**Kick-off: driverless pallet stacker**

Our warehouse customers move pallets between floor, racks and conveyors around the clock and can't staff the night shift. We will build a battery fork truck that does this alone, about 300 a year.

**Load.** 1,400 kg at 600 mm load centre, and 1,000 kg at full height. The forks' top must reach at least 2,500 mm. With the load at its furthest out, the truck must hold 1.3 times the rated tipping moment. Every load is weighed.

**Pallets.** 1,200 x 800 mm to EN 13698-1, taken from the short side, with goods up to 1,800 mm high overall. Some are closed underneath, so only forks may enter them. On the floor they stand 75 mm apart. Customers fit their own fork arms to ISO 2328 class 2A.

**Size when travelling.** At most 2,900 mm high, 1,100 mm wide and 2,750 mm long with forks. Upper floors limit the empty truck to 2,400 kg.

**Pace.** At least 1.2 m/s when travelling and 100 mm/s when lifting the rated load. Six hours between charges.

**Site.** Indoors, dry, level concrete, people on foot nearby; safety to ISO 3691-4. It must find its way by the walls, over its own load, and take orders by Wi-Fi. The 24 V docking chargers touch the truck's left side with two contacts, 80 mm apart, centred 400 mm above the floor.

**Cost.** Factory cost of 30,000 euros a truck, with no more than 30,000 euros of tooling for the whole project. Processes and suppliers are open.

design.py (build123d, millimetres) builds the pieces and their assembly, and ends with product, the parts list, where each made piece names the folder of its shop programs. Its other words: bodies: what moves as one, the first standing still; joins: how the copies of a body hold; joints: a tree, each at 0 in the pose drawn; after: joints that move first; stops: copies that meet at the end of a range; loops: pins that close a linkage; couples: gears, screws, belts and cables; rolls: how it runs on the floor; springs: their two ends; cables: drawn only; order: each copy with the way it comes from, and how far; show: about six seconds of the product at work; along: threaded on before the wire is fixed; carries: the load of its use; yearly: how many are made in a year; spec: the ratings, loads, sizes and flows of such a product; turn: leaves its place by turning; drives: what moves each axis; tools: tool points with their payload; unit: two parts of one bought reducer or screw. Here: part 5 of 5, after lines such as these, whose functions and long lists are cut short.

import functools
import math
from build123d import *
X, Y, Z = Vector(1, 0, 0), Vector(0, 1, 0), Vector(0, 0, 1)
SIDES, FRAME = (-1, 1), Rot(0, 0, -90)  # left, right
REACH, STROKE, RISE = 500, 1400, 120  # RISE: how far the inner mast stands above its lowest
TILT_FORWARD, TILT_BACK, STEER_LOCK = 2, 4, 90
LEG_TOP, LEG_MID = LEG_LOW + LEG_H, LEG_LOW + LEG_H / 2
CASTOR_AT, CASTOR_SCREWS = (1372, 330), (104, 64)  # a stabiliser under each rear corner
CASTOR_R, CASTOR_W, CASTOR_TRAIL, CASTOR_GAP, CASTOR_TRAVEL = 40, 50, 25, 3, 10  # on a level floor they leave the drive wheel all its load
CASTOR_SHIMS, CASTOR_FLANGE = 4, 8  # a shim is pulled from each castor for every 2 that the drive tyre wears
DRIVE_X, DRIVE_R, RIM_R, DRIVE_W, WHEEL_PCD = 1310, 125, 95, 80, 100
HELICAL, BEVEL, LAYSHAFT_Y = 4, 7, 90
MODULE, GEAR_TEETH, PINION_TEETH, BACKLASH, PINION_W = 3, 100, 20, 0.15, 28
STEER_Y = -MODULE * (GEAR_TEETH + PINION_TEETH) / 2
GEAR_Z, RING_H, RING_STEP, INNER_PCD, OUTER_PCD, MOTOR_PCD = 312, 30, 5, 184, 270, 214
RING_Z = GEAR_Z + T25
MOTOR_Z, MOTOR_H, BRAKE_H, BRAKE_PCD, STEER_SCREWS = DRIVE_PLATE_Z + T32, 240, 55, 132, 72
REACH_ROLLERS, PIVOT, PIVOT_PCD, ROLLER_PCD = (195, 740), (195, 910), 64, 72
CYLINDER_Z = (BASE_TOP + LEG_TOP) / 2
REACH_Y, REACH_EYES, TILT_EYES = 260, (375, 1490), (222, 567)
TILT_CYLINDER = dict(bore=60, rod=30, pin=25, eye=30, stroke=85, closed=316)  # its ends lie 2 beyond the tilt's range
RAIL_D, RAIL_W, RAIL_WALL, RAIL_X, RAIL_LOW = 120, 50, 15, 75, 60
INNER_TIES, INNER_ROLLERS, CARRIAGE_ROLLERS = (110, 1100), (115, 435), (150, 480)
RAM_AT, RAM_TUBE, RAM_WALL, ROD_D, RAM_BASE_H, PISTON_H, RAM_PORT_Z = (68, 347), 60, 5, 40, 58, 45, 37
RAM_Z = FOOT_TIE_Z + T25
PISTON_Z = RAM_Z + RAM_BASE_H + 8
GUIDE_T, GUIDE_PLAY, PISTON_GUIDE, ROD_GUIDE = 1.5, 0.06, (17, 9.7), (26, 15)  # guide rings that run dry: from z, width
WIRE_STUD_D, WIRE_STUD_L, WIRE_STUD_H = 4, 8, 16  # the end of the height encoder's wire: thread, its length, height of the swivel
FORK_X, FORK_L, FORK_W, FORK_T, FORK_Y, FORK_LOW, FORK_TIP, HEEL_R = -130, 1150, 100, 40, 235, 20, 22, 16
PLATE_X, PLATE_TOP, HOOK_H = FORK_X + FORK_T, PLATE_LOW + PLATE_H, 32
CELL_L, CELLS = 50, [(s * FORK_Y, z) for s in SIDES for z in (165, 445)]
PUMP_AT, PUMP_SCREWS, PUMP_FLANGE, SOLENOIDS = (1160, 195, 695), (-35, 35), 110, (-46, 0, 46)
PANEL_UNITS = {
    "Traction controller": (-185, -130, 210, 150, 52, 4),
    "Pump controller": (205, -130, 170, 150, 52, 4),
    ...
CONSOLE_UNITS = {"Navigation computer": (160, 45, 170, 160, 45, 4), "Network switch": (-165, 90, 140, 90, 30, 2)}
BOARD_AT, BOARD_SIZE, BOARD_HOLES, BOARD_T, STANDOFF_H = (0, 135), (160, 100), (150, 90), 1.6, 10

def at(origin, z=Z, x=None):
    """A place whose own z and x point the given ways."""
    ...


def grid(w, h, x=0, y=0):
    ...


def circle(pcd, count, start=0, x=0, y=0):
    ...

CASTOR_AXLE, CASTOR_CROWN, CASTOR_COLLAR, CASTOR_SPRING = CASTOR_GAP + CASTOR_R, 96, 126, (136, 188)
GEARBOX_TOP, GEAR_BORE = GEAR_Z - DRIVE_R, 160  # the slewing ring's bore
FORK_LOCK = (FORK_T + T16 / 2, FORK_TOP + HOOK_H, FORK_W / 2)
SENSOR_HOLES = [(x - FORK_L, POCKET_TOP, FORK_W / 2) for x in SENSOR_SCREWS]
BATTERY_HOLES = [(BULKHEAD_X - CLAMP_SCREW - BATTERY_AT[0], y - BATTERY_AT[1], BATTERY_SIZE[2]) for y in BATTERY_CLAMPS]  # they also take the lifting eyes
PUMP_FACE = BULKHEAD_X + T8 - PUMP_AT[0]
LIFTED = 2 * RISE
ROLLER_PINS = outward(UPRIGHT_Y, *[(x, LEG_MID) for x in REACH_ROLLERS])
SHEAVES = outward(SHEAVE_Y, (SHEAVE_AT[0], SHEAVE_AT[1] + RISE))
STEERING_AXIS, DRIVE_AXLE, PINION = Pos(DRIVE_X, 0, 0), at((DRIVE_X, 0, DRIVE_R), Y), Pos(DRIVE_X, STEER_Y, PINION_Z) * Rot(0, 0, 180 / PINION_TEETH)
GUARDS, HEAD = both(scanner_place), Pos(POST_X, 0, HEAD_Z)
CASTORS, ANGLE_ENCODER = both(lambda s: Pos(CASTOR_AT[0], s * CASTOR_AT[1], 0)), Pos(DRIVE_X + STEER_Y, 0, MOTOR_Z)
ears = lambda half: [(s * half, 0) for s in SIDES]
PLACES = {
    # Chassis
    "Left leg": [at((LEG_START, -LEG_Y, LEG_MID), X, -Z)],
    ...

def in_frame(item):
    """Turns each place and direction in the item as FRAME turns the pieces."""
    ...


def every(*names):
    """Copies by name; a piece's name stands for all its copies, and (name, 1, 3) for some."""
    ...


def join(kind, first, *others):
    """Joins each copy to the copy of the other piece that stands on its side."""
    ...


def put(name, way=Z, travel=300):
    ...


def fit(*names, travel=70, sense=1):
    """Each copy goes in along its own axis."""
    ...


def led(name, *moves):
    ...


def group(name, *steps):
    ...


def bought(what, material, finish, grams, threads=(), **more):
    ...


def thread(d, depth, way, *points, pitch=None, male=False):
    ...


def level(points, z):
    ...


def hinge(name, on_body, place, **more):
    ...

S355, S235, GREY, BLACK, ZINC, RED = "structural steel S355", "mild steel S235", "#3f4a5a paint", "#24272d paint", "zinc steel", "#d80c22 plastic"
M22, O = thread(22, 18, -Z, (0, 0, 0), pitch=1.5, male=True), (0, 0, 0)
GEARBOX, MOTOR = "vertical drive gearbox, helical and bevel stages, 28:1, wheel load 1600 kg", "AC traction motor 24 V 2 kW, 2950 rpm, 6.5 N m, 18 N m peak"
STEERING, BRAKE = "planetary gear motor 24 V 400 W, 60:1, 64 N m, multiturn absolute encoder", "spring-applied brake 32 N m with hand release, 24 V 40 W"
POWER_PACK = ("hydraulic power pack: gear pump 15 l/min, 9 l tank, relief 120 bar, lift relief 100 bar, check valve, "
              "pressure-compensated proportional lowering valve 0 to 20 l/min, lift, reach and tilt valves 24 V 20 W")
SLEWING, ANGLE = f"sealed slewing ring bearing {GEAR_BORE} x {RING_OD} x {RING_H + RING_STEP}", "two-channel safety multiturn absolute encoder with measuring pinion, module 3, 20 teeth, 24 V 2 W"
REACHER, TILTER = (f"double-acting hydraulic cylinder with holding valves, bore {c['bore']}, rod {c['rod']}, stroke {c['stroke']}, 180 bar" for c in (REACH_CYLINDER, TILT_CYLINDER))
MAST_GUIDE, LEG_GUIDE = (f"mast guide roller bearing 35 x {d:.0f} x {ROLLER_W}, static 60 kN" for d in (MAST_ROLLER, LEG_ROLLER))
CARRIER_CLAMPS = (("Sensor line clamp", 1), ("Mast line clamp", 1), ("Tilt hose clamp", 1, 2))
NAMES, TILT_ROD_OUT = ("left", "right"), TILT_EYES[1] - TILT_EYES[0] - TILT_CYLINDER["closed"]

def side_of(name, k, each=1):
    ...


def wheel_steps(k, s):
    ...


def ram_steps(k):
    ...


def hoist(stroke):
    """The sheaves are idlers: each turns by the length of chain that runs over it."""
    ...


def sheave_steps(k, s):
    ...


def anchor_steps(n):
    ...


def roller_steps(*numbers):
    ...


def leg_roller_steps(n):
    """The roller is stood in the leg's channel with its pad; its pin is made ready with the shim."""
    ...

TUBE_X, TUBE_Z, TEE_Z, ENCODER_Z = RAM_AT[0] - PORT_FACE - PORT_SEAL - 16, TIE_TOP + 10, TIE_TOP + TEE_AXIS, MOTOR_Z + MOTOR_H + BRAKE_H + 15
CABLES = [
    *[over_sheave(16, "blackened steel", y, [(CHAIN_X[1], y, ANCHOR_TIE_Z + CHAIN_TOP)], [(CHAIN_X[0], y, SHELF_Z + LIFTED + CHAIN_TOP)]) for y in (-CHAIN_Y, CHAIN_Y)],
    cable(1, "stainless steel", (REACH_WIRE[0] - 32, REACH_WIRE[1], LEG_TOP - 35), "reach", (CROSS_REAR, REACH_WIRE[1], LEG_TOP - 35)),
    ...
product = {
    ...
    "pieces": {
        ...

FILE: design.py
        "Gearbox": bought(GEARBOX, "cast iron", BLACK, 21000, thread(10, 19, -Z, *level(circle(INNER_PCD, 8, 22.5), GEARBOX_TOP))),
        "Gearbox input": bought(GEARBOX, "steel", "ground steel", 500),
        "Gearbox layshaft": bought(GEARBOX, "steel", "ground steel", 2900),
        "Gearbox output": bought(GEARBOX, "steel", "ground steel", 7000, thread(12, 22, Z, *level(circle(WHEEL_PCD, 6), 8))),
        "Slewing inner": bought(SLEWING, "bearing steel", "ground steel", 4800),
        "Slewing outer": bought(SLEWING, "bearing steel", "ground steel", 6300, thread(10, RING_H, Z, *level(circle(OUTER_PCD, 8, 22.5), RING_STEP))),
        "Traction stator": bought(MOTOR, "aluminium", "aluminium", 19000, thread(6, 16, -Z, *level(circle(BRAKE_PCD, 3, 90), MOTOR_H))),
        "Traction rotor": bought(MOTOR, "steel", "ground steel", 8000),
        "Brake": bought(BRAKE, "steel", ZINC, 4200, thread(4, 10, -Z, *level(ears(36), BRAKE_H))),
        "Brake disc": bought(BRAKE, "steel", "blackened steel", 380),
        "Motor encoder": bought("safety incremental encoder 1024 lines, two separate outputs, 5 V", "aluminium", "black plastic", 120),
        "Angle encoder": bought(ANGLE, "aluminium", "aluminium", 480),
        "Angle pinion": bought(ANGLE, "steel", "blackened steel", 400),
        "Steering motor": bought(STEERING, "steel", BLACK, 4400),
        "Steering shaft": bought(STEERING, "steel", "ground steel", 1000),
        "Pinion key": bought("parallel key DIN6885 A 6 x 6 x 25", "steel C45", "steel", 7),
        **{name: bought(f"shaft circlip DIN 471 {size}", "spring steel", "blackened steel", grams, flexible=True) for name, size, grams in (
            ("Pinion circlip", "22 x 1.2", 1.5), ("Reach circlip", "16 x 1", 0.7), ("Tilt circlip", "25 x 1.2", 1.9), ("Sheave circlip", "35 x 1.5", 4))},
        "Sheave ring": bought("bore circlip DIN 472 72 x 2.5", "spring steel", "blackened steel", 18, flexible=True),
        "Leg roller inner": bought(LEG_GUIDE, "bearing steel", "ground steel", 290),
        "Leg roller": bought(LEG_GUIDE, "bearing steel", "ground steel", 1620),
        "Mast roller inner": bought(MAST_GUIDE, "bearing steel", "ground steel", 290),
        "Mast roller": bought(MAST_GUIDE, "bearing steel", "ground steel", 900),
        "Reach barrel": bought(REACHER, "steel", BLACK, 3100),
        "Reach rod": bought(REACHER, "steel, hard chromed", "chrome", 1600),
        "Tilt barrel": bought(TILTER, "steel", BLACK, 3700),
        "Tilt rod": bought(TILTER, "steel, hard chromed", "chrome", 1900),
        "Pivot bush": bought("flanged composite bush 40 x 44 x 25", "bronze", "bronze", 60),
        "Piston seal": bought("hydraulic piston seal 50 x 40 x 7, polyurethane u-cup, 400 bar", "rubber", "blue rubber", 5),
        "Rod wiper": bought("rod wiper 40 x 48 x 5 to ISO 6195 A, 8 over its lip", "rubber NBR", "black rubber", 3),
        **{name: bought(f"dry-running guide strip {GUIDE_T} x {w}, carbon-filled, cut for a {size}", "PTFE", "dark grey plastic", grams, flexible=True)
           for name, w, size, grams in (("Piston guide", PISTON_GUIDE[1], "50 bore", 4.6), ("Rod guide", ROD_GUIDE[1], "40 rod", 6))},
        "Piston pin": bought("spring pin 5 x 45 to ISO 8752", "spring steel", "blackened steel", 4.4),
        "Port elbow": bought("adjustable hydraulic elbow M14x1.5 to 10 mm tube, 250 bar", "steel", ZINC, 70, thread(14, 11, -Z, O, pitch=1.5, male=True)),
        "Port seal": bought("bonded seal washer for M14, 22 x 1.5", "steel with an NBR lip", ZINC, 2),
        "Burst valve": bought("screw-in hose burst cartridge M14x1.5, closes at 20 l/min, 350 bar", "steel", "blackened steel", 10, thread(14, 14, -Z, O, pitch=1.5, male=True)),
        "Lift tee": bought("hydraulic tee block with three straight unions for 10 mm tube, 250 bar", "steel", ZINC, 580),
        "Tilt sensor": bought("inclinometer, CAN, 24 V 1 W", "aluminium", "black plastic", 80),
        **{name: bought(f"two-channel safety draw-wire encoder, {metres} m of wire, CAN, 24 V 2 W", "aluminium", "aluminium", 450) for name, metres in (("Reach encoder", 1), ("Height encoder", 3))},
        "Wire stud": bought(f"swivel end stud M{WIRE_STUD_D} for a draw wire", "stainless steel", "stainless steel", 5, thread(WIRE_STUD_D, WIRE_STUD_L, -Z, O, male=True)),
        "Chain end": bought("leaf chain BL534, 48 kN, end links", "steel", "blackened steel", 70),
        "Load cell": bought("digital shear load cell for fork scales, 1000 kg across and 30 kN along its axis, M16, with overload stop", "stainless steel", "stainless steel", 1100, thread(16, 23.5, Z, O) + thread(16, 23.5, -Z, (0, 0, CELL_L))),
        "Fork": bought("forged fork arm ISO 2330, class 2A, 100 x 40 x 1150, 1000 kg at 600, with sensor pocket and cable duct", "alloy steel, quenched and tempered", BLACK, 48000,
                       thread(12, HOOK_H, -Y, FORK_LOCK) + thread(3, 6, Y, *SENSOR_HOLES)),
        "Tip sensor": bought("flat photoelectric sensor 32 x 20 x 11, 24 V", "zinc", "black plastic", 20),
        "Pallet switch": bought("hinged flap limit switch 24 V 2 A, 40 of travel", "stainless steel", "stainless steel", 160),
        "Pallet camera": bought("3D pallet camera, power over Ethernet, 24 V 5 W", "aluminium", "black plastic", 260),
        "Junction box": bought("load cell junction box, CAN, 24 V 2 W", "aluminium", "grey paint", 300),
        "Pallet": bought("Euro pallet 1200 x 800", "pine", "pine", 22000, prop=True),
        "Cartons": bought("load of cartons", "card", "#dcb888 paint", 40000, prop=True),
        "Battery": bought("lithium iron phosphate battery 24 V 300 Ah, 300 A, with protection and thermistors", "steel", "blue paint", 80000, thread(8, 16, -Z, *BATTERY_HOLES)),
        "Power pack": bought(POWER_PACK, "aluminium", "aluminium", 17000,
                             thread(10, 20, X, *[(PUMP_FACE, y, 0) for y in PUMP_SCREWS]) + thread(6, 14, -Z, *level(grid(PUMP_FLANGE, PUMP_FLANGE), 30))),
        "Pump motor": bought("DC pump motor 24 V 3 kW", "steel", BLACK, 11000),
        "Traction controller": bought("AC traction controller 24 V 300 A, CAN, brake output", "aluminium", "black plastic", 2200),
        "Pump controller": bought("pump motor controller 24 V 250 A, CAN", "aluminium", "black plastic", 1600),
        "Main contactor": bought("DC contactor 24 V 300 A, coil 8 W", "steel", "black plastic", 650),
        **{f"{use} fuse": bought(f"fuse {amps} A in its holder", "PBT", "#b0402c plastic", grams) for use, amps, grams in (("Main", 200, 140), ("Steering", 40, 60), ("Control", 20, 60))},
        "Steering drive": bought("servo drive 24 V 50 A, CAN, safe torque off", "aluminium", "aluminium", 480),
        "Converter": bought("isolated DC converter 24 V to 24 V 300 W", "aluminium", "aluminium", 650),
        "Safety controller": bought("two-channel safety controller with speed monitor, CAN and Ethernet, 24 V 6 W", "PC", "yellow plastic", 420),
        "Standoff": bought("male-female hexagon standoff M3 x 10 + 6", "brass", "brass", 2, thread(3, 6, -Z, O, male=True) + thread(3, 7, -Z, (0, 0, STANDOFF_H))),
    },
    "bodies": {
        "chassis": every("Floor"),
        "steering": every("Gearbox", "Steering gear", "Slewing inner", "Gear bolt"),
        "traction": every("Gearbox output", "Drive rim", "Drive tyre", "Wheel bolt"),
        "layshaft": every("Gearbox layshaft"),
        "rotor": every("Traction rotor", "Gearbox input", "Brake disc"),
        "pinion": every("Steering shaft", "Steering pinion", "Pinion key", "Pinion circlip"),
        "angle pinion": every("Angle pinion"),
        **{f"{NAMES[k]} castor{part}": every(side_of(name, k)) for k in (0, 1) for part, name in (("", "Castor fork"), (" wheel", "Castor wheel"))},
        **{f"{NAMES[k]} wheel": every(*[side_of(n, k) for n in ("Wheel hub", "Load tyre", "Hub cap")], side_of("Wheel bearing outer", k, 2), side_of("Cap screw", k, 4)) for k in (0, 1)},
        "reach": every("Upright", "Cross plate", "Base plate", "Tilt rib", ("Reach lug", 1, 2, 3, 4), "Roller pin", "Roller pin screw", "Leg roller inner", "Reach rod", ("Reach pin", 1, 2),
                       ("Reach circlip", 1, 2), ("Tilt pin", 2), ("Tilt circlip", 2), "Pivot pin", "Pivot screw", "Pivot shim", "Leg shim", *CARRIER_CLAMPS,
                       ("Line clamp screw", 1, 2, 3, 4), ("Thrust pad", 9, 10, 11, 12), ("Scanner", 3), "Front scanner screw"),
        **{f"leg roller {n}": every(("Leg roller", n)) for n in range(1, 5)},
        "tilt barrel": every("Tilt barrel"),
        "tilt rod": every("Tilt rod"),
        "tilt": every("Outer rail", "Bottom tie", "Foot tie", "Middle tie", "Anchor tie", "Pivot lug", "Pivot bush", "Tilt lug", "Gusset", ("Tilt pin", 1), ("Tilt circlip", 1), "Ram base", "Ram tube",
                      "Ram collar", "Ram gland", "Gland nut", "Rod guide", "Rod wiper", "Ram bolt", "Port elbow", "Burst valve", "Tilt sensor", "Height encoder", "Mast sensor screw",
                      "Port seal", "Lift tee", "Tee screw", "Tube clamp", ("Line clamp screw", 8, 9), "Lead eye", "Lead spring", "Bus lead grip", "Camera lead grip",
                      "Anchor rib", ("Cable sleeve", 3, 4, 5), *[(n, 1, 2) for n in ("Chain anchor", "Chain end", "Chain pin", "Chain clip", "Anchor lock pin")], ("Anchor nut", 1, 2, 5, 6)),
        "lift": every("Inner rail", "Inner tie", "Top plate", "Top band", "Wire stud", "Sheave lug", "Stop screw", "Ram piston", "Piston seal", "Piston guide", "Piston pin", "Ram rod", "Rod bolt", "Sheave pin", "Sheave circlip",
                      "Sheave bearing inner", ("Short spacer", 3, 4, 5, 6), ("Long spacer", 3, 4), *[(n, 1, 2, 3, 4) for n in ("Roller stub", "Mast roller inner", "Roller shim", "Thrust pad")]),
        **{f"{NAMES[k]} sheave": every(side_of("Sheave", k), side_of("Sheave ring", k), side_of("Sheave bearing outer", k, 2)) for k in (0, 1)},
        "carriage": every("Roller plate", "Carriage plate", "Chain shelf", "Load cell", "Cell bolt", "Cell screw", "Fork plate", "Fork", "Fork lock screw", "Tip sensor", "Pallet switch", "Pallet camera",
                          "Junction box", "Carriage sensor screw", "Backrest frame", "Backrest rail", "Backrest bar", "Backrest screw", "Pallet", "Cartons",
                          *[(n, 5, 6, 7, 8) for n in ("Roller stub", "Mast roller inner", "Roller shim", "Thrust pad")], "Tip screw", "Lead post", "Bus lead clamp", "Camera lead clamp", ("Line clamp screw", 10, 11),
                          *[(n, 3, 4) for n in ("Chain anchor", "Chain end", "Chain pin", "Chain clip", "Anchor lock pin")], ("Anchor nut", 3, 4, 7, 8)),
        **{f"mast roller {n}": every(("Mast roller", n)) for n in range(1, 9)},
    },
    "joins": [
        # MAG fillet welds, made before coating. Screws of the wheels, drive, carrier, mast and rams are set with thread locker, which isn't listed
        *join("weld", "Floor", "Left leg", "Right leg", "Front wall", "Bulkhead", "Inner wall", "Rear tab", ("Reach lug", 5, 6, 7, 8)),
        *join("weld", "Left leg", "Left flank", ("Leg end", 1)), *join("weld", "Right leg", "Right flank", ("Leg end", 2)),
        *join("weld", "Front wall", "Left flank", "Right flank", "Inner wall"),
        *join("weld", "Inner wall", "Bulkhead", "Drive ledge", "Bridge", "Cover tab"), *join("weld", "Well wall", "Front wall", "Bulkhead"),
        *join("weld", "Leg end", "Wheel cheek", "Fender", "Wheel guard"), *join("weld", "Fender", "Wheel cheek", "Wheel guard"),
        *join("weld", "Bumper plate", "Skirt", "Bumper rail", "Jack pad"),
        *join("weld", "Post", "Post foot", "Post front", "Neck", "Head floor"), *join("weld", "Neck", "Console back"), *join("weld", "Head floor", "Head band"),
        *join("weld", "Upright", "Cross plate", "Base plate"), *join("weld", "Base plate", "Cross plate", "Tilt rib", ("Reach lug", 1, 2, 3, 4)),
        *join("weld", "Outer rail", "Bottom tie", "Foot tie", "Middle tie", "Anchor tie", "Pivot lug", "Gusset"),
        *join("weld", "Tilt lug", "Bottom tie", "Foot tie"), *join("weld", "Pivot lug", "Middle tie"), *join("weld", "Anchor tie", "Gusset", "Anchor rib"),
        *join("weld", "Ram tube", "Ram base", "Ram collar"),
        *join("weld", "Inner rail", ("Inner tie", 1), ("Inner tie", 2), "Top plate", ("Roller stub", 1, 2, 3, 4)), *join("weld", "Top plate", "Top band", "Sheave lug"),
        *join("weld", "Roller plate", "Carriage plate", "Chain shelf", ("Roller stub", 5, 6, 7, 8)), *join("weld", "Chain shelf", "Lead post"),
        *join("weld", "Backrest frame", "Backrest rail", "Backrest bar"), *join("weld", "Backrest rail", "Backrest bar"),
        *join("press", "Wheel hub", "Load tyre", "Wheel bearing outer"), *join("press", "Drive rim", "Drive tyre"), *join("press", "Sheave", "Sheave bearing outer"),
        *join("press", "Pivot lug", "Pivot bush"), *join("press", "Roller stub", "Mast roller inner"), *join("press", "Chain anchor", "Anchor lock pin"), *join("press", "Ram rod", "Piston pin"),
        *join("press", "Mast roller inner", side_of("Thrust pad", 0, 8)), *join("press", "Leg roller inner", ("Thrust pad", 9, 10, 11, 12)),

        *join("press", ("Inner wall", 1), ("Wall sleeve", 1)), *join("press", ("Inner wall", 2), ("Wall sleeve", 2, 3)),
        *join("press", "Floor", ("Hose sleeve", 1), ("Cable sleeve", 1, 2)), *join("press", "Drive plate", ("Hose sleeve", 2)),
        *join("press", "Anchor tie", ("Cable sleeve", 3, 4)), *join("press", "Middle tie", ("Cable sleeve", 5)),
        *join("glue", "Bumper rail", "Safety edge"),
        *join("linked", "Lead spring", "Lead eye"), *join("linked", ("Lead spring", 1), "Bus lead grip"), *join("linked", ("Lead spring", 2), "Camera lead grip"),
        *join("snap", "Piston guide", "Ram piston"), *join("snap", "Rod guide", "Ram gland"),
        *[pair for use in ("Reach", "Tilt", "Sheave") for pair in join("snap", f"{use} circlip", f"{use} pin")],
        *join("snap", "Pinion circlip", "Steering shaft"), *join("snap", "Sheave ring", "Sheave"), *join("snap", "Chain clip", "Chain pin"),
        *join("rests", "Pendant", "Holster"), *join("rests", "Cartons", "Pallet"),
    ],
    "joints": in_frame([
        hinge("steering", "chassis", Pos(DRIVE_X, 0, RING_Z + RING_H / 2), range=[-STEER_LOCK, STEER_LOCK]),
        hinge("traction", "steering", DRIVE_AXLE),
        hinge("layshaft", "steering", Pos(DRIVE_X, LAYSHAFT_Y, 240)),
        hinge("rotor", "chassis", Pos(DRIVE_X, 0, MOTOR_Z)),
        hinge("pinion", "chassis", Pos(DRIVE_X, STEER_Y, MOTOR_Z)),
        hinge("angle pinion", "chassis", ANGLE_ENCODER),
        *[{**hinge(f"{NAMES[k]} castor", "chassis", CASTORS[k] * Pos(0, 0, CASTOR_COLLAR)), "type": "turn-slide", "range": [0, CASTOR_TRAVEL]} for k in (0, 1)],
        *[hinge(f"{NAMES[k]} castor wheel", f"{NAMES[k]} castor", PLACES["Castor wheel"][k]) for k in (0, 1)],
        *[hinge(f"{NAMES[k]} wheel", "chassis", PLACES["Load tyre"][k]) for k in (0, 1)],
        {"name": "reach", "type": "slide", "on": "chassis", "moves": "reach", "at": [REACH_ROLLERS[0], 0, LEG_MID], "axis": [1, 0, 0], "range": [0, REACH], "after": {"lift": 60}},  # the pallet must clear the fenders
        *[hinge(f"leg roller {n + 1}", "reach", place) for n, place in enumerate(PLACES["Leg roller"])],
        hinge("tilt", "reach", at((PIVOT[0], 0, PIVOT[1]), Y), range=[-TILT_FORWARD, TILT_BACK]),
        hinge("tilt barrel", "reach", at((TILT_EYES[1], 0, CYLINDER_Z), Y), range=[-3, 3]),
        {"name": "tilt rod", "type": "slide", "on": "tilt barrel", "moves": "tilt rod", "at": [TILT_EYES[0], 0, CYLINDER_Z], "axis": [-1, 0, 0], "range": [-TILT_ROD_OUT, TILT_CYLINDER["stroke"] - TILT_ROD_OUT]},
        {"name": "lift", "type": "slide", "on": "tilt", "moves": "lift", "at": [RAIL_X, 0, INNER_ROLLERS[0] + RISE], "axis": [0, 0, 1], "range": [-RISE, STROKE - RISE]},
        {"name": "carriage", "type": "slide", "on": "lift", "moves": "carriage", "at": [RAIL_X, 0, CARRIAGE_ROLLERS[0] + LIFTED], "axis": [0, 0, 1], "range": [-RISE, STROKE - RISE]},
        *[hinge(f"{NAMES[k]} sheave", "lift", SHEAVES[k]) for k in (0, 1)],
        *[hinge(f"mast roller {n + 1}", "lift" if n < 4 else "carriage", place) for n, place in enumerate(PLACES["Mast roller"])],
    ]),
    "loops": in_frame([{"between": ["tilt rod", "tilt"], "at": [TILT_EYES[0], 0, CYLINDER_Z], "axis": [0, 1, 0]}]),
    "springs": in_frame([{"copy": f"Castor spring-{k + 1}", **{end: [body, [CASTOR_AT[0], s * CASTOR_AT[1], z]] for end, body, z in zip(("from", "to"), (f"{NAMES[k]} castor", "chassis"), CASTOR_SPRING)}}
                         for k, s in enumerate(SIDES)]),
    "stops": [
        {"joint": "reach", "at": 0, "between": ["Reach rod-1", "Reach barrel-1"]}, {"joint": "reach", "at": REACH, "between": ["Reach rod-1", "Reach barrel-1"]},
        {"joint": "lift", "at": -RISE, "between": ["Ram piston-1", "Ram base-1"]}, {"joint": "lift", "at": STROKE - RISE, "between": ["Ram piston-1", "Ram gland-1"]},
    ],
    "couples": [
        {"follows": "pinion", "drive": "steering", "ratio": -GEAR_TEETH / PINION_TEETH, "between": ["Steering pinion-1", "Steering gear-1"]},
        {"follows": "angle pinion", "drive": "steering", "ratio": -GEAR_TEETH / PINION_TEETH, "between": ["Angle pinion-1", "Steering gear-1"]},
        {"follows": "layshaft", "drive": "traction", "ratio": BEVEL, "between": ["Gearbox layshaft-1", "Gearbox output-1"], "unit": True},
        {"follows": "rotor", "drive": "layshaft", "ratio": -HELICAL, "between": ["Gearbox input-1", "Gearbox layshaft-1"], "unit": True},
        {"follows": "carriage", "drive": "lift", "ratio": 1, "cable": True},  # the two leaf chains
    ],
    "drives": [
        {"joint": "steering", "by": ["Steering motor-1", "Steering shaft-1"], "rated": 300, "peak": 600, "speed": 60},
        {"joint": "traction", "by": ["Traction stator-1", "Traction rotor-1"], "rated": 170, "peak": 450, "speed": 632, "brake": True, "with": "steering"},
        # Reach and tilt are rated at 102 bar, the pump motor's full load, and peak at the relief's 120. The lift's own relief opens at 100 bar,
        # which after friction is 110% of the rated load; the truck tips at 146%.
        {"joint": "reach", "by": ["Reach barrel-1", "Reach rod-1"], "rated": 10000, "peak": 11700, "speed": 100, "brake": True},
        {"joint": "tilt", "by": ["Tilt barrel-1", "Tilt rod-1"], "rated": 22000, "peak": 26000, "speed": 2, "brake": True},
        {"joint": "lift", "by": ["Ram tube-1", "Ram piston-1"], "rated": 39000, "peak": 39000, "speed": 64, "brake": True},
    ],
    "tools": [{"on": "Fork-1", "at": in_frame([FORK_X - 600, 0, FORK_LOW + LIFTED + FORK_T]), "payload_kg": 1400}],  # the controller allows 1000 at full height
    "carries": [{"on": ["Fork-1", "Fork-2"], "newtons": 13700}],
    "rolls": {"along": in_frame([-1, 0, 0]), "wheels": [["traction", "Drive tyre-1"], ["left wheel", "Load tyre-1"], ["right wheel", "Load tyre-2"]], "driven_by": "traction"},
    # Rails. Power: battery, 25.6 V, by the isolator on the right flank, the 200 A fuse and the contactor (35 mm2); the truck only creeps while the pump runs.
    # Controls: 20 A fuse and converter, 24 V, 12 A, which the key switches on.
    # Traction motor (110 A, 250 peak), its brake (1.7 A) and encoder: traction controller. Pump motor (155 A, 185 at relief): pump controller.
    # Steering motor (20 A, 40 peak) and its encoder: 40 A fuse, steering drive, one hybrid cable. Lift, lowering, reach and tilt solenoids (0.8 A each): valve board,
    # which meters the proportional lowering valve by pulse width, from a creep to 170 mm/s at the forks whatever the load. It reads each coil's current back, and a second switch
    # in the coils' supply opens if one flows unbidden or too high.
    # Commands come from the navigation computer: by CAN to the pump, traction and steering controllers, and by RS-485 to the valve board.
    # Both stop buttons, the pendant's stop, the three scanners and the bumper edge: safety controller, whose outputs feed the contactor's coil, the
    # drives' enable and the valve board; without them the brake closes and the valves hold. A trip cuts pump, valves and the brake's coil at once; the motor
    # slows the truck until the brake has closed, and then the contactor opens (stop category 1). If the supply fails, the brake stops the laden truck alone.
    # The motor encoder's second output and the angle encoder: safety controller, each by its own cable. By these and the reach and height encoders it picks the
    # scanners' fields and holds the truck to 0.3 m/s while the mast is not drawn in, the wheel is steered past 30 degrees, or the forks stand under 250 or over 500.
    # The truck travels body first, the way its head camera and two scanners look; forks first, where mast and load hide the lane, it only docks, at 0.3 m/s.
    # The safety controller lets it dock only while both tip sensors answer. It also compares the left and right load cells: if they differ by more than 1400 kg
    # standing 60 off the middle would make them, it keeps pump and traction off but leaves the valve board on, so the computer can only let the load down.
    # With the mast drawn in, the load hangs over the wheels: there it keeps pump and valve board off and leaves traction on, so the mast can't go out.
    # Reach and height encoders, inclinometer and the carriage's junction box (load cells, pallet switches, tip sensors): CAN, through the mast cable.
    # Lidar, head camera, pallet camera, safety controller and computer: network switch, each by its own Ethernet cable; the antenna by its coaxial lead.
    # Display, speaker, buttons, pendant and lamps: navigation computer. Charging strips: the battery's own charge switch.
    # The battery's management board reports to the safety controller by CAN.
    # Each signal cable holds its supply, return and bus cores; plugs, lugs and cable ties aren't drawn
    "cables": in_frame(CABLES),
    "order": in_frame([
        # Chassis weldment
        put("Floor"), put(["Left leg", "Right leg"], -Z), put(("Reach lug", 5, 6, 7, 8), -Z), put("Inner wall"), put("Front wall", -X), put("Well wall", Z, 900), put("Bulkhead", Z, 900), put("Drive ledge", X, 450),
        put("Bridge"), put("Cover tab"), put("Rear tab"), put("Left flank", -Y), put("Right flank", Y), put("Leg end", -X), put("Wheel cheek", -X), put("Fender"),
        put(("Wheel guard", 1), -Y), put(("Wheel guard", 2), Y),
        *fit("Drive shim", "Levelling washer", travel=30), led("Drive plate", Z * 15, X * 450), *fit("Drive plate bolt"),
        *[step for k, s in enumerate(SIDES) for step in wheel_steps(k, s)], *fit("Axle screw", "Cap screw"),
        put(["Left weight", "Right weight"], X, 750), put("Rear weight", X), *fit("Weight bolt"),
        put(("Yellow collar", 3), Y, 30), put(("Stop button", 2), Y, 60), put(("Button nut", 7), -Y, 50), *fit("Isolator", "Isolator screw", travel=80),
        group("charger", put("Charging plate"), *fit("Charging terminal", "Charging strip", "Strip screw", "Charging lug", "Strip washer", "Strip nut")),
        put("@charger", -Y, 70), *fit("Charging washer", "Charging screw"),
        *fit("Well trim", "Bulkhead grommet", "Wall sleeve", "Hose sleeve", ("Cable sleeve", 1, 2), travel=40),
        *fit(("Sensor line clamp", 2), ("Mast line clamp", 2), ("Tilt hose clamp", 3), ("Line clamp screw", 5, 6, 7)),
        # Reach carrier
        group("carrier", put("Base plate"), put("Cross plate", -X), put("Tilt rib"), put(("Reach lug", 1, 2, 3, 4)), put(("Upright", 1), -Y), put(("Upright", 2), Y),
              *fit(*CARRIER_CLAMPS, ("Line clamp screw", 1, 2, 3, 4)), put(("Scanner", 3), -X, 80), *fit("Front scanner screw")),
        *[step for n in range(1, 5) for step in leg_roller_steps(n)], put("@carrier", Z, 1000),
        *[put(f"@roller pin {n + 1}", -place.z_axis.direction, 110) for n, place in enumerate(ROLLER_PINS)], *fit("Roller pin screw"),
        *[{**led([("Reach barrel", n), ("Reach rod", n)], X * 260, Z * -200), "turn": {"at": [REACH_EYES[0], 0, CYLINDER_Z], "axis": [0, 1, 0], "angle": 4}} for n in (1, 2)],
        *fit("Reach pin", sense=-1), *fit("Reach circlip", travel=20),
        put("Reach encoder", -Z, 30), *fit("Reach sensor screw", "Reach hose clamp", ("Line clamp screw", 12, 13, 14, 15)),
        *[put(("Castor shim", k, k + CASTOR_SHIMS), -Z, 200) for k in range(CASTOR_SHIMS, 0, -1)],
        *[put([(name, n) for name in ("Castor mount", "Castor spring", "Castor fork", "Castor wheel")], -Z, 200) for n in (1, 2)], *fit("Castor screw"),
        put(["Tilt barrel", "Tilt rod"], -X, 700), put(("Tilt pin", 2), -Y, 90), put(("Tilt circlip", 2), Y, 20),
        # Drive, steering and power pack
        group("drive wheel", put("Drive rim"), put("Drive tyre", -Y, 100)),
        group("drive", put(["Gearbox", "Gearbox input", "Gearbox layshaft", "Gearbox output"]), put("@drive wheel", -Y, 100), *fit("Wheel bolt"), put("Steering gear", Z, 80),
              put(["Slewing inner", "Slewing outer"], Z, 80), *fit("Gear bolt")),
        put("@drive", -Z, 380), *fit("Ring bolt"), led(["Angle encoder", "Angle pinion"], Z * 110, X * 450), *fit("Angle sensor screw"),
        group("power pack", put("Power pack"), *fit("Pump motor", "Pump motor screw", travel=200)), put("@power pack", X, 500), *fit("Pump bolt"),
        group("steering motor", put(["Steering motor", "Steering shaft"]), put("Pinion key", PINION.x_axis.direction, 20), put("Steering pinion", -Z, 50), put("Pinion circlip", -Z, 20)),
        led("@steering motor", Z * 110, X * 300), led("Steering screw", Z * 260, X * 300),
        group("traction motor", put(["Traction stator", "Traction rotor"]), put(["Brake", "Brake disc"], Z, 80), *fit("Brake screw", "Motor encoder", "Encoder screw")),
        led("@traction motor", Z * 75, X * 400), led("Motor bolt", Z * 350, X * 300),
        # Mast
        *[anchor_steps(n) for n in range(1, 5)], *ram_steps(0), *ram_steps(1), *[sheave_steps(k, s) for k, s in enumerate(SIDES)],
        group("carriage", put("Carriage plate"), put("Chain shelf", X), put("Lead post"), put("Roller plate", X), *fit(("Roller stub", 5, 6, 7, 8), travel=30),
              *fit("Bus lead clamp", "Camera lead clamp", ("Line clamp screw", 10, 11)),
              put("Load cell", -X, 60), *fit("Cell bolt", travel=42), *roller_steps(5, 6, 7, 8), put("Fork plate", -X, 60), *fit("Cell screw", "Pallet switch", "Pallet camera", "Junction box", "Carriage sensor screw"),
              put("@anchor 3", Z, 400), put("@anchor 4", Z, 400), *fit(("Anchor nut", 7, 8)), *fit(("Anchor lock pin", 3, 4), travel=25)),
        group("inner mast", put("Inner rail"), put("Inner tie", X), put("Top plate"), put("Sheave lug", -Z, 150), put("Top band", X), *fit(("Roller stub", 1, 2, 3, 4), travel=30),
              *roller_steps(1, 2, 3, 4), put("@left sheave", -X, 250), put("@right sheave", -X, 250), *fit("Sheave pin", travel=110, sense=-1), *fit("Sheave circlip", travel=20),
              put("@carriage", -Z, 700), *fit("Stop screw")),
        group("mast", put("Outer rail"), put("Foot tie", X), put("Tilt lug", X), put("Bottom tie", X), put("Middle tie", X), put("Anchor tie", X), put("Anchor rib", X), put("Pivot lug", X), put("Gusset", X),
              *fit(("Cable sleeve", 3, 4, 5)), *fit("Pivot bush", sense=-1), put("@left ram", Z, 1650), put("@right ram", Z, 1650),
              *fit("Ram bolt", "Burst valve", "Port seal", "Port elbow", "Lift tee", "Tee screw", "Tube clamp", ("Line clamp screw", 8, 9), "Tilt sensor", "Height encoder", "Mast sensor screw", "Lead eye"),
              led("Lead spring", Z * -8.5, Y * 25), led(["Bus lead grip", "Camera lead grip"], Z * -9, Y * -20),
              put("@anchor 1"), put("@anchor 2"), *fit(("Anchor nut", 5, 6)), *fit(("Anchor lock pin", 1, 2), travel=25), put("@inner mast", Z, 1950), *fit("Rod bolt", "Wire stud")),
        put("@mast", -X, 500), put("Pivot shim", X, 100), *fit("Pivot pin", sense=-1), *fit("Pivot screw"), put(("Tilt pin", 1), -Y, 90), put(("Tilt circlip", 1), Y, 20),
        put(("Fork", 1), -Y, 300), put(("Fork", 2), Y, 300), *fit("Fork lock screw"), put("Tip sensor", -Z, 40), *fit("Tip screw"),
        group("backrest", put("Backrest frame"), put("Backrest bar", -X, 60), put("Backrest rail", -X, 60)), put("@backrest", -X, 1200), *fit("Backrest screw"),
        # Supply, bumper, post and covers
        put("Battery", Z, 850), put("Battery clamp"), *fit("Clamp screw"),
        group("panel", put("Panel"), *fit("Panel grommet", *PANEL_UNITS, "Unit screw", "Standoff", "Valve board", "Board screw")), put("@panel", X), *fit("Panel screw"),
        *[group(f"{NAMES[k]} scanner", put(side_of("Scanner guard", k)), put(side_of("Scanner", k), GUARDS[k].x_axis.direction, 80), *fit(side_of("Scanner screw", k, 2))) for k in (0, 1)],
        group("bumper", put("Bumper plate"), put("Jack pad", -Z, 30), put("Bumper rail", X, 900), put("Skirt"), put("Safety edge", X, 900), *fit("Skirt grommet", travel=20), put("@left scanner"), put("@right scanner"), *fit("Guard screw")),
        put("@bumper", X, 800), *fit("Wheel hatch", "Skirt screw", "Bumper screw", travel=30),
        group("lid", put("Head lid"), *fit("Lidar plate"), put(["Lidar", "Lidar dome"]), *fit("Lidar screw", "Antenna", ("Head nut", 5))),
        group("console", put("Console"), put(["Display", "Display glass"], -X, 120), put("Speaker", -X, 120), *fit("Face screw", ("Yellow collar", 1, 2), "Push button", ("Stop button", 1), "Key switch"),
              *fit(("Button nut", 1, 2, 3, 4, 5, 6), travel=120), put("Cord grommet", -Z, 20)),
        group("post", put("Post"), put("Post front", -X), put("Post foot", -Z), put("Head floor"), put("Head band"), put("Neck", X), put("Console back", X)),
        put("@post"), *fit("Post bolt", "Console grommet", "Pillar", ("Head screw", 1, 2, 3, 4)),
        group("camera", put("Camera bracket"), *fit("Head camera", "Camera screw")), put("@camera", Z, 150),
        *fit("Bracket screw", "Signal lamp", "Boundary light"), *fit(("Head nut", 1, 2, 3, 4), travel=45),
        put("@lid", Z, 150), *fit(("Head screw", 5, 6, 7, 8), *CONSOLE_UNITS, "Computer screw"), put("@console", X, 150), *fit("Console screw", travel=30),
        # The deck rises along the post before it moves forward, so it also comes off with the mast drawn in
        *fit("Cover buffer", travel=25), led("Deck", Z * 150, X * -130, Z * 250), put("Rear cover", X, 350), *fit("Cover washer", "Cover screw", travel=40),
        put("Holster", -X, 60), *fit("Holster screw"), put(["Pendant", "Pendant keypad"], Z, 150),
        put("Pallet", -X, 1300), put("Cartons", -X, 1200),
    ]),
    "show": [
        {"move": {**hoist(80), "tilt": 3}, "seconds": 0.6},
        {"move": {"reach": REACH}, "seconds": 1},
        {"move": {"traction": 360}, "seconds": 1.2},
        {"move": {"steering": 70}, "seconds": 0.5},
        {"move": {"steering": 0, **hoist(1200)}, "seconds": 1.6},
        {"move": {"tilt": 0, "reach": 0}, "seconds": 1},
        {"move": hoist(0), "seconds": 1.2},
    ],
    "spec": {"grams": 2100000, "size": [1000, None, 2630], "volts": 24, "run_hours": 6,
             "flows": in_frame([{"of": "oil", "bar": 120, "bore": 7, "in": [TUBE_X, s * RAM_AT[1], RAM_Z + RAM_PORT_Z + 18], "out": [RAM_AT[0], s * RAM_AT[1], PISTON_Z + RISE / 2]} for s in SIDES])},
}
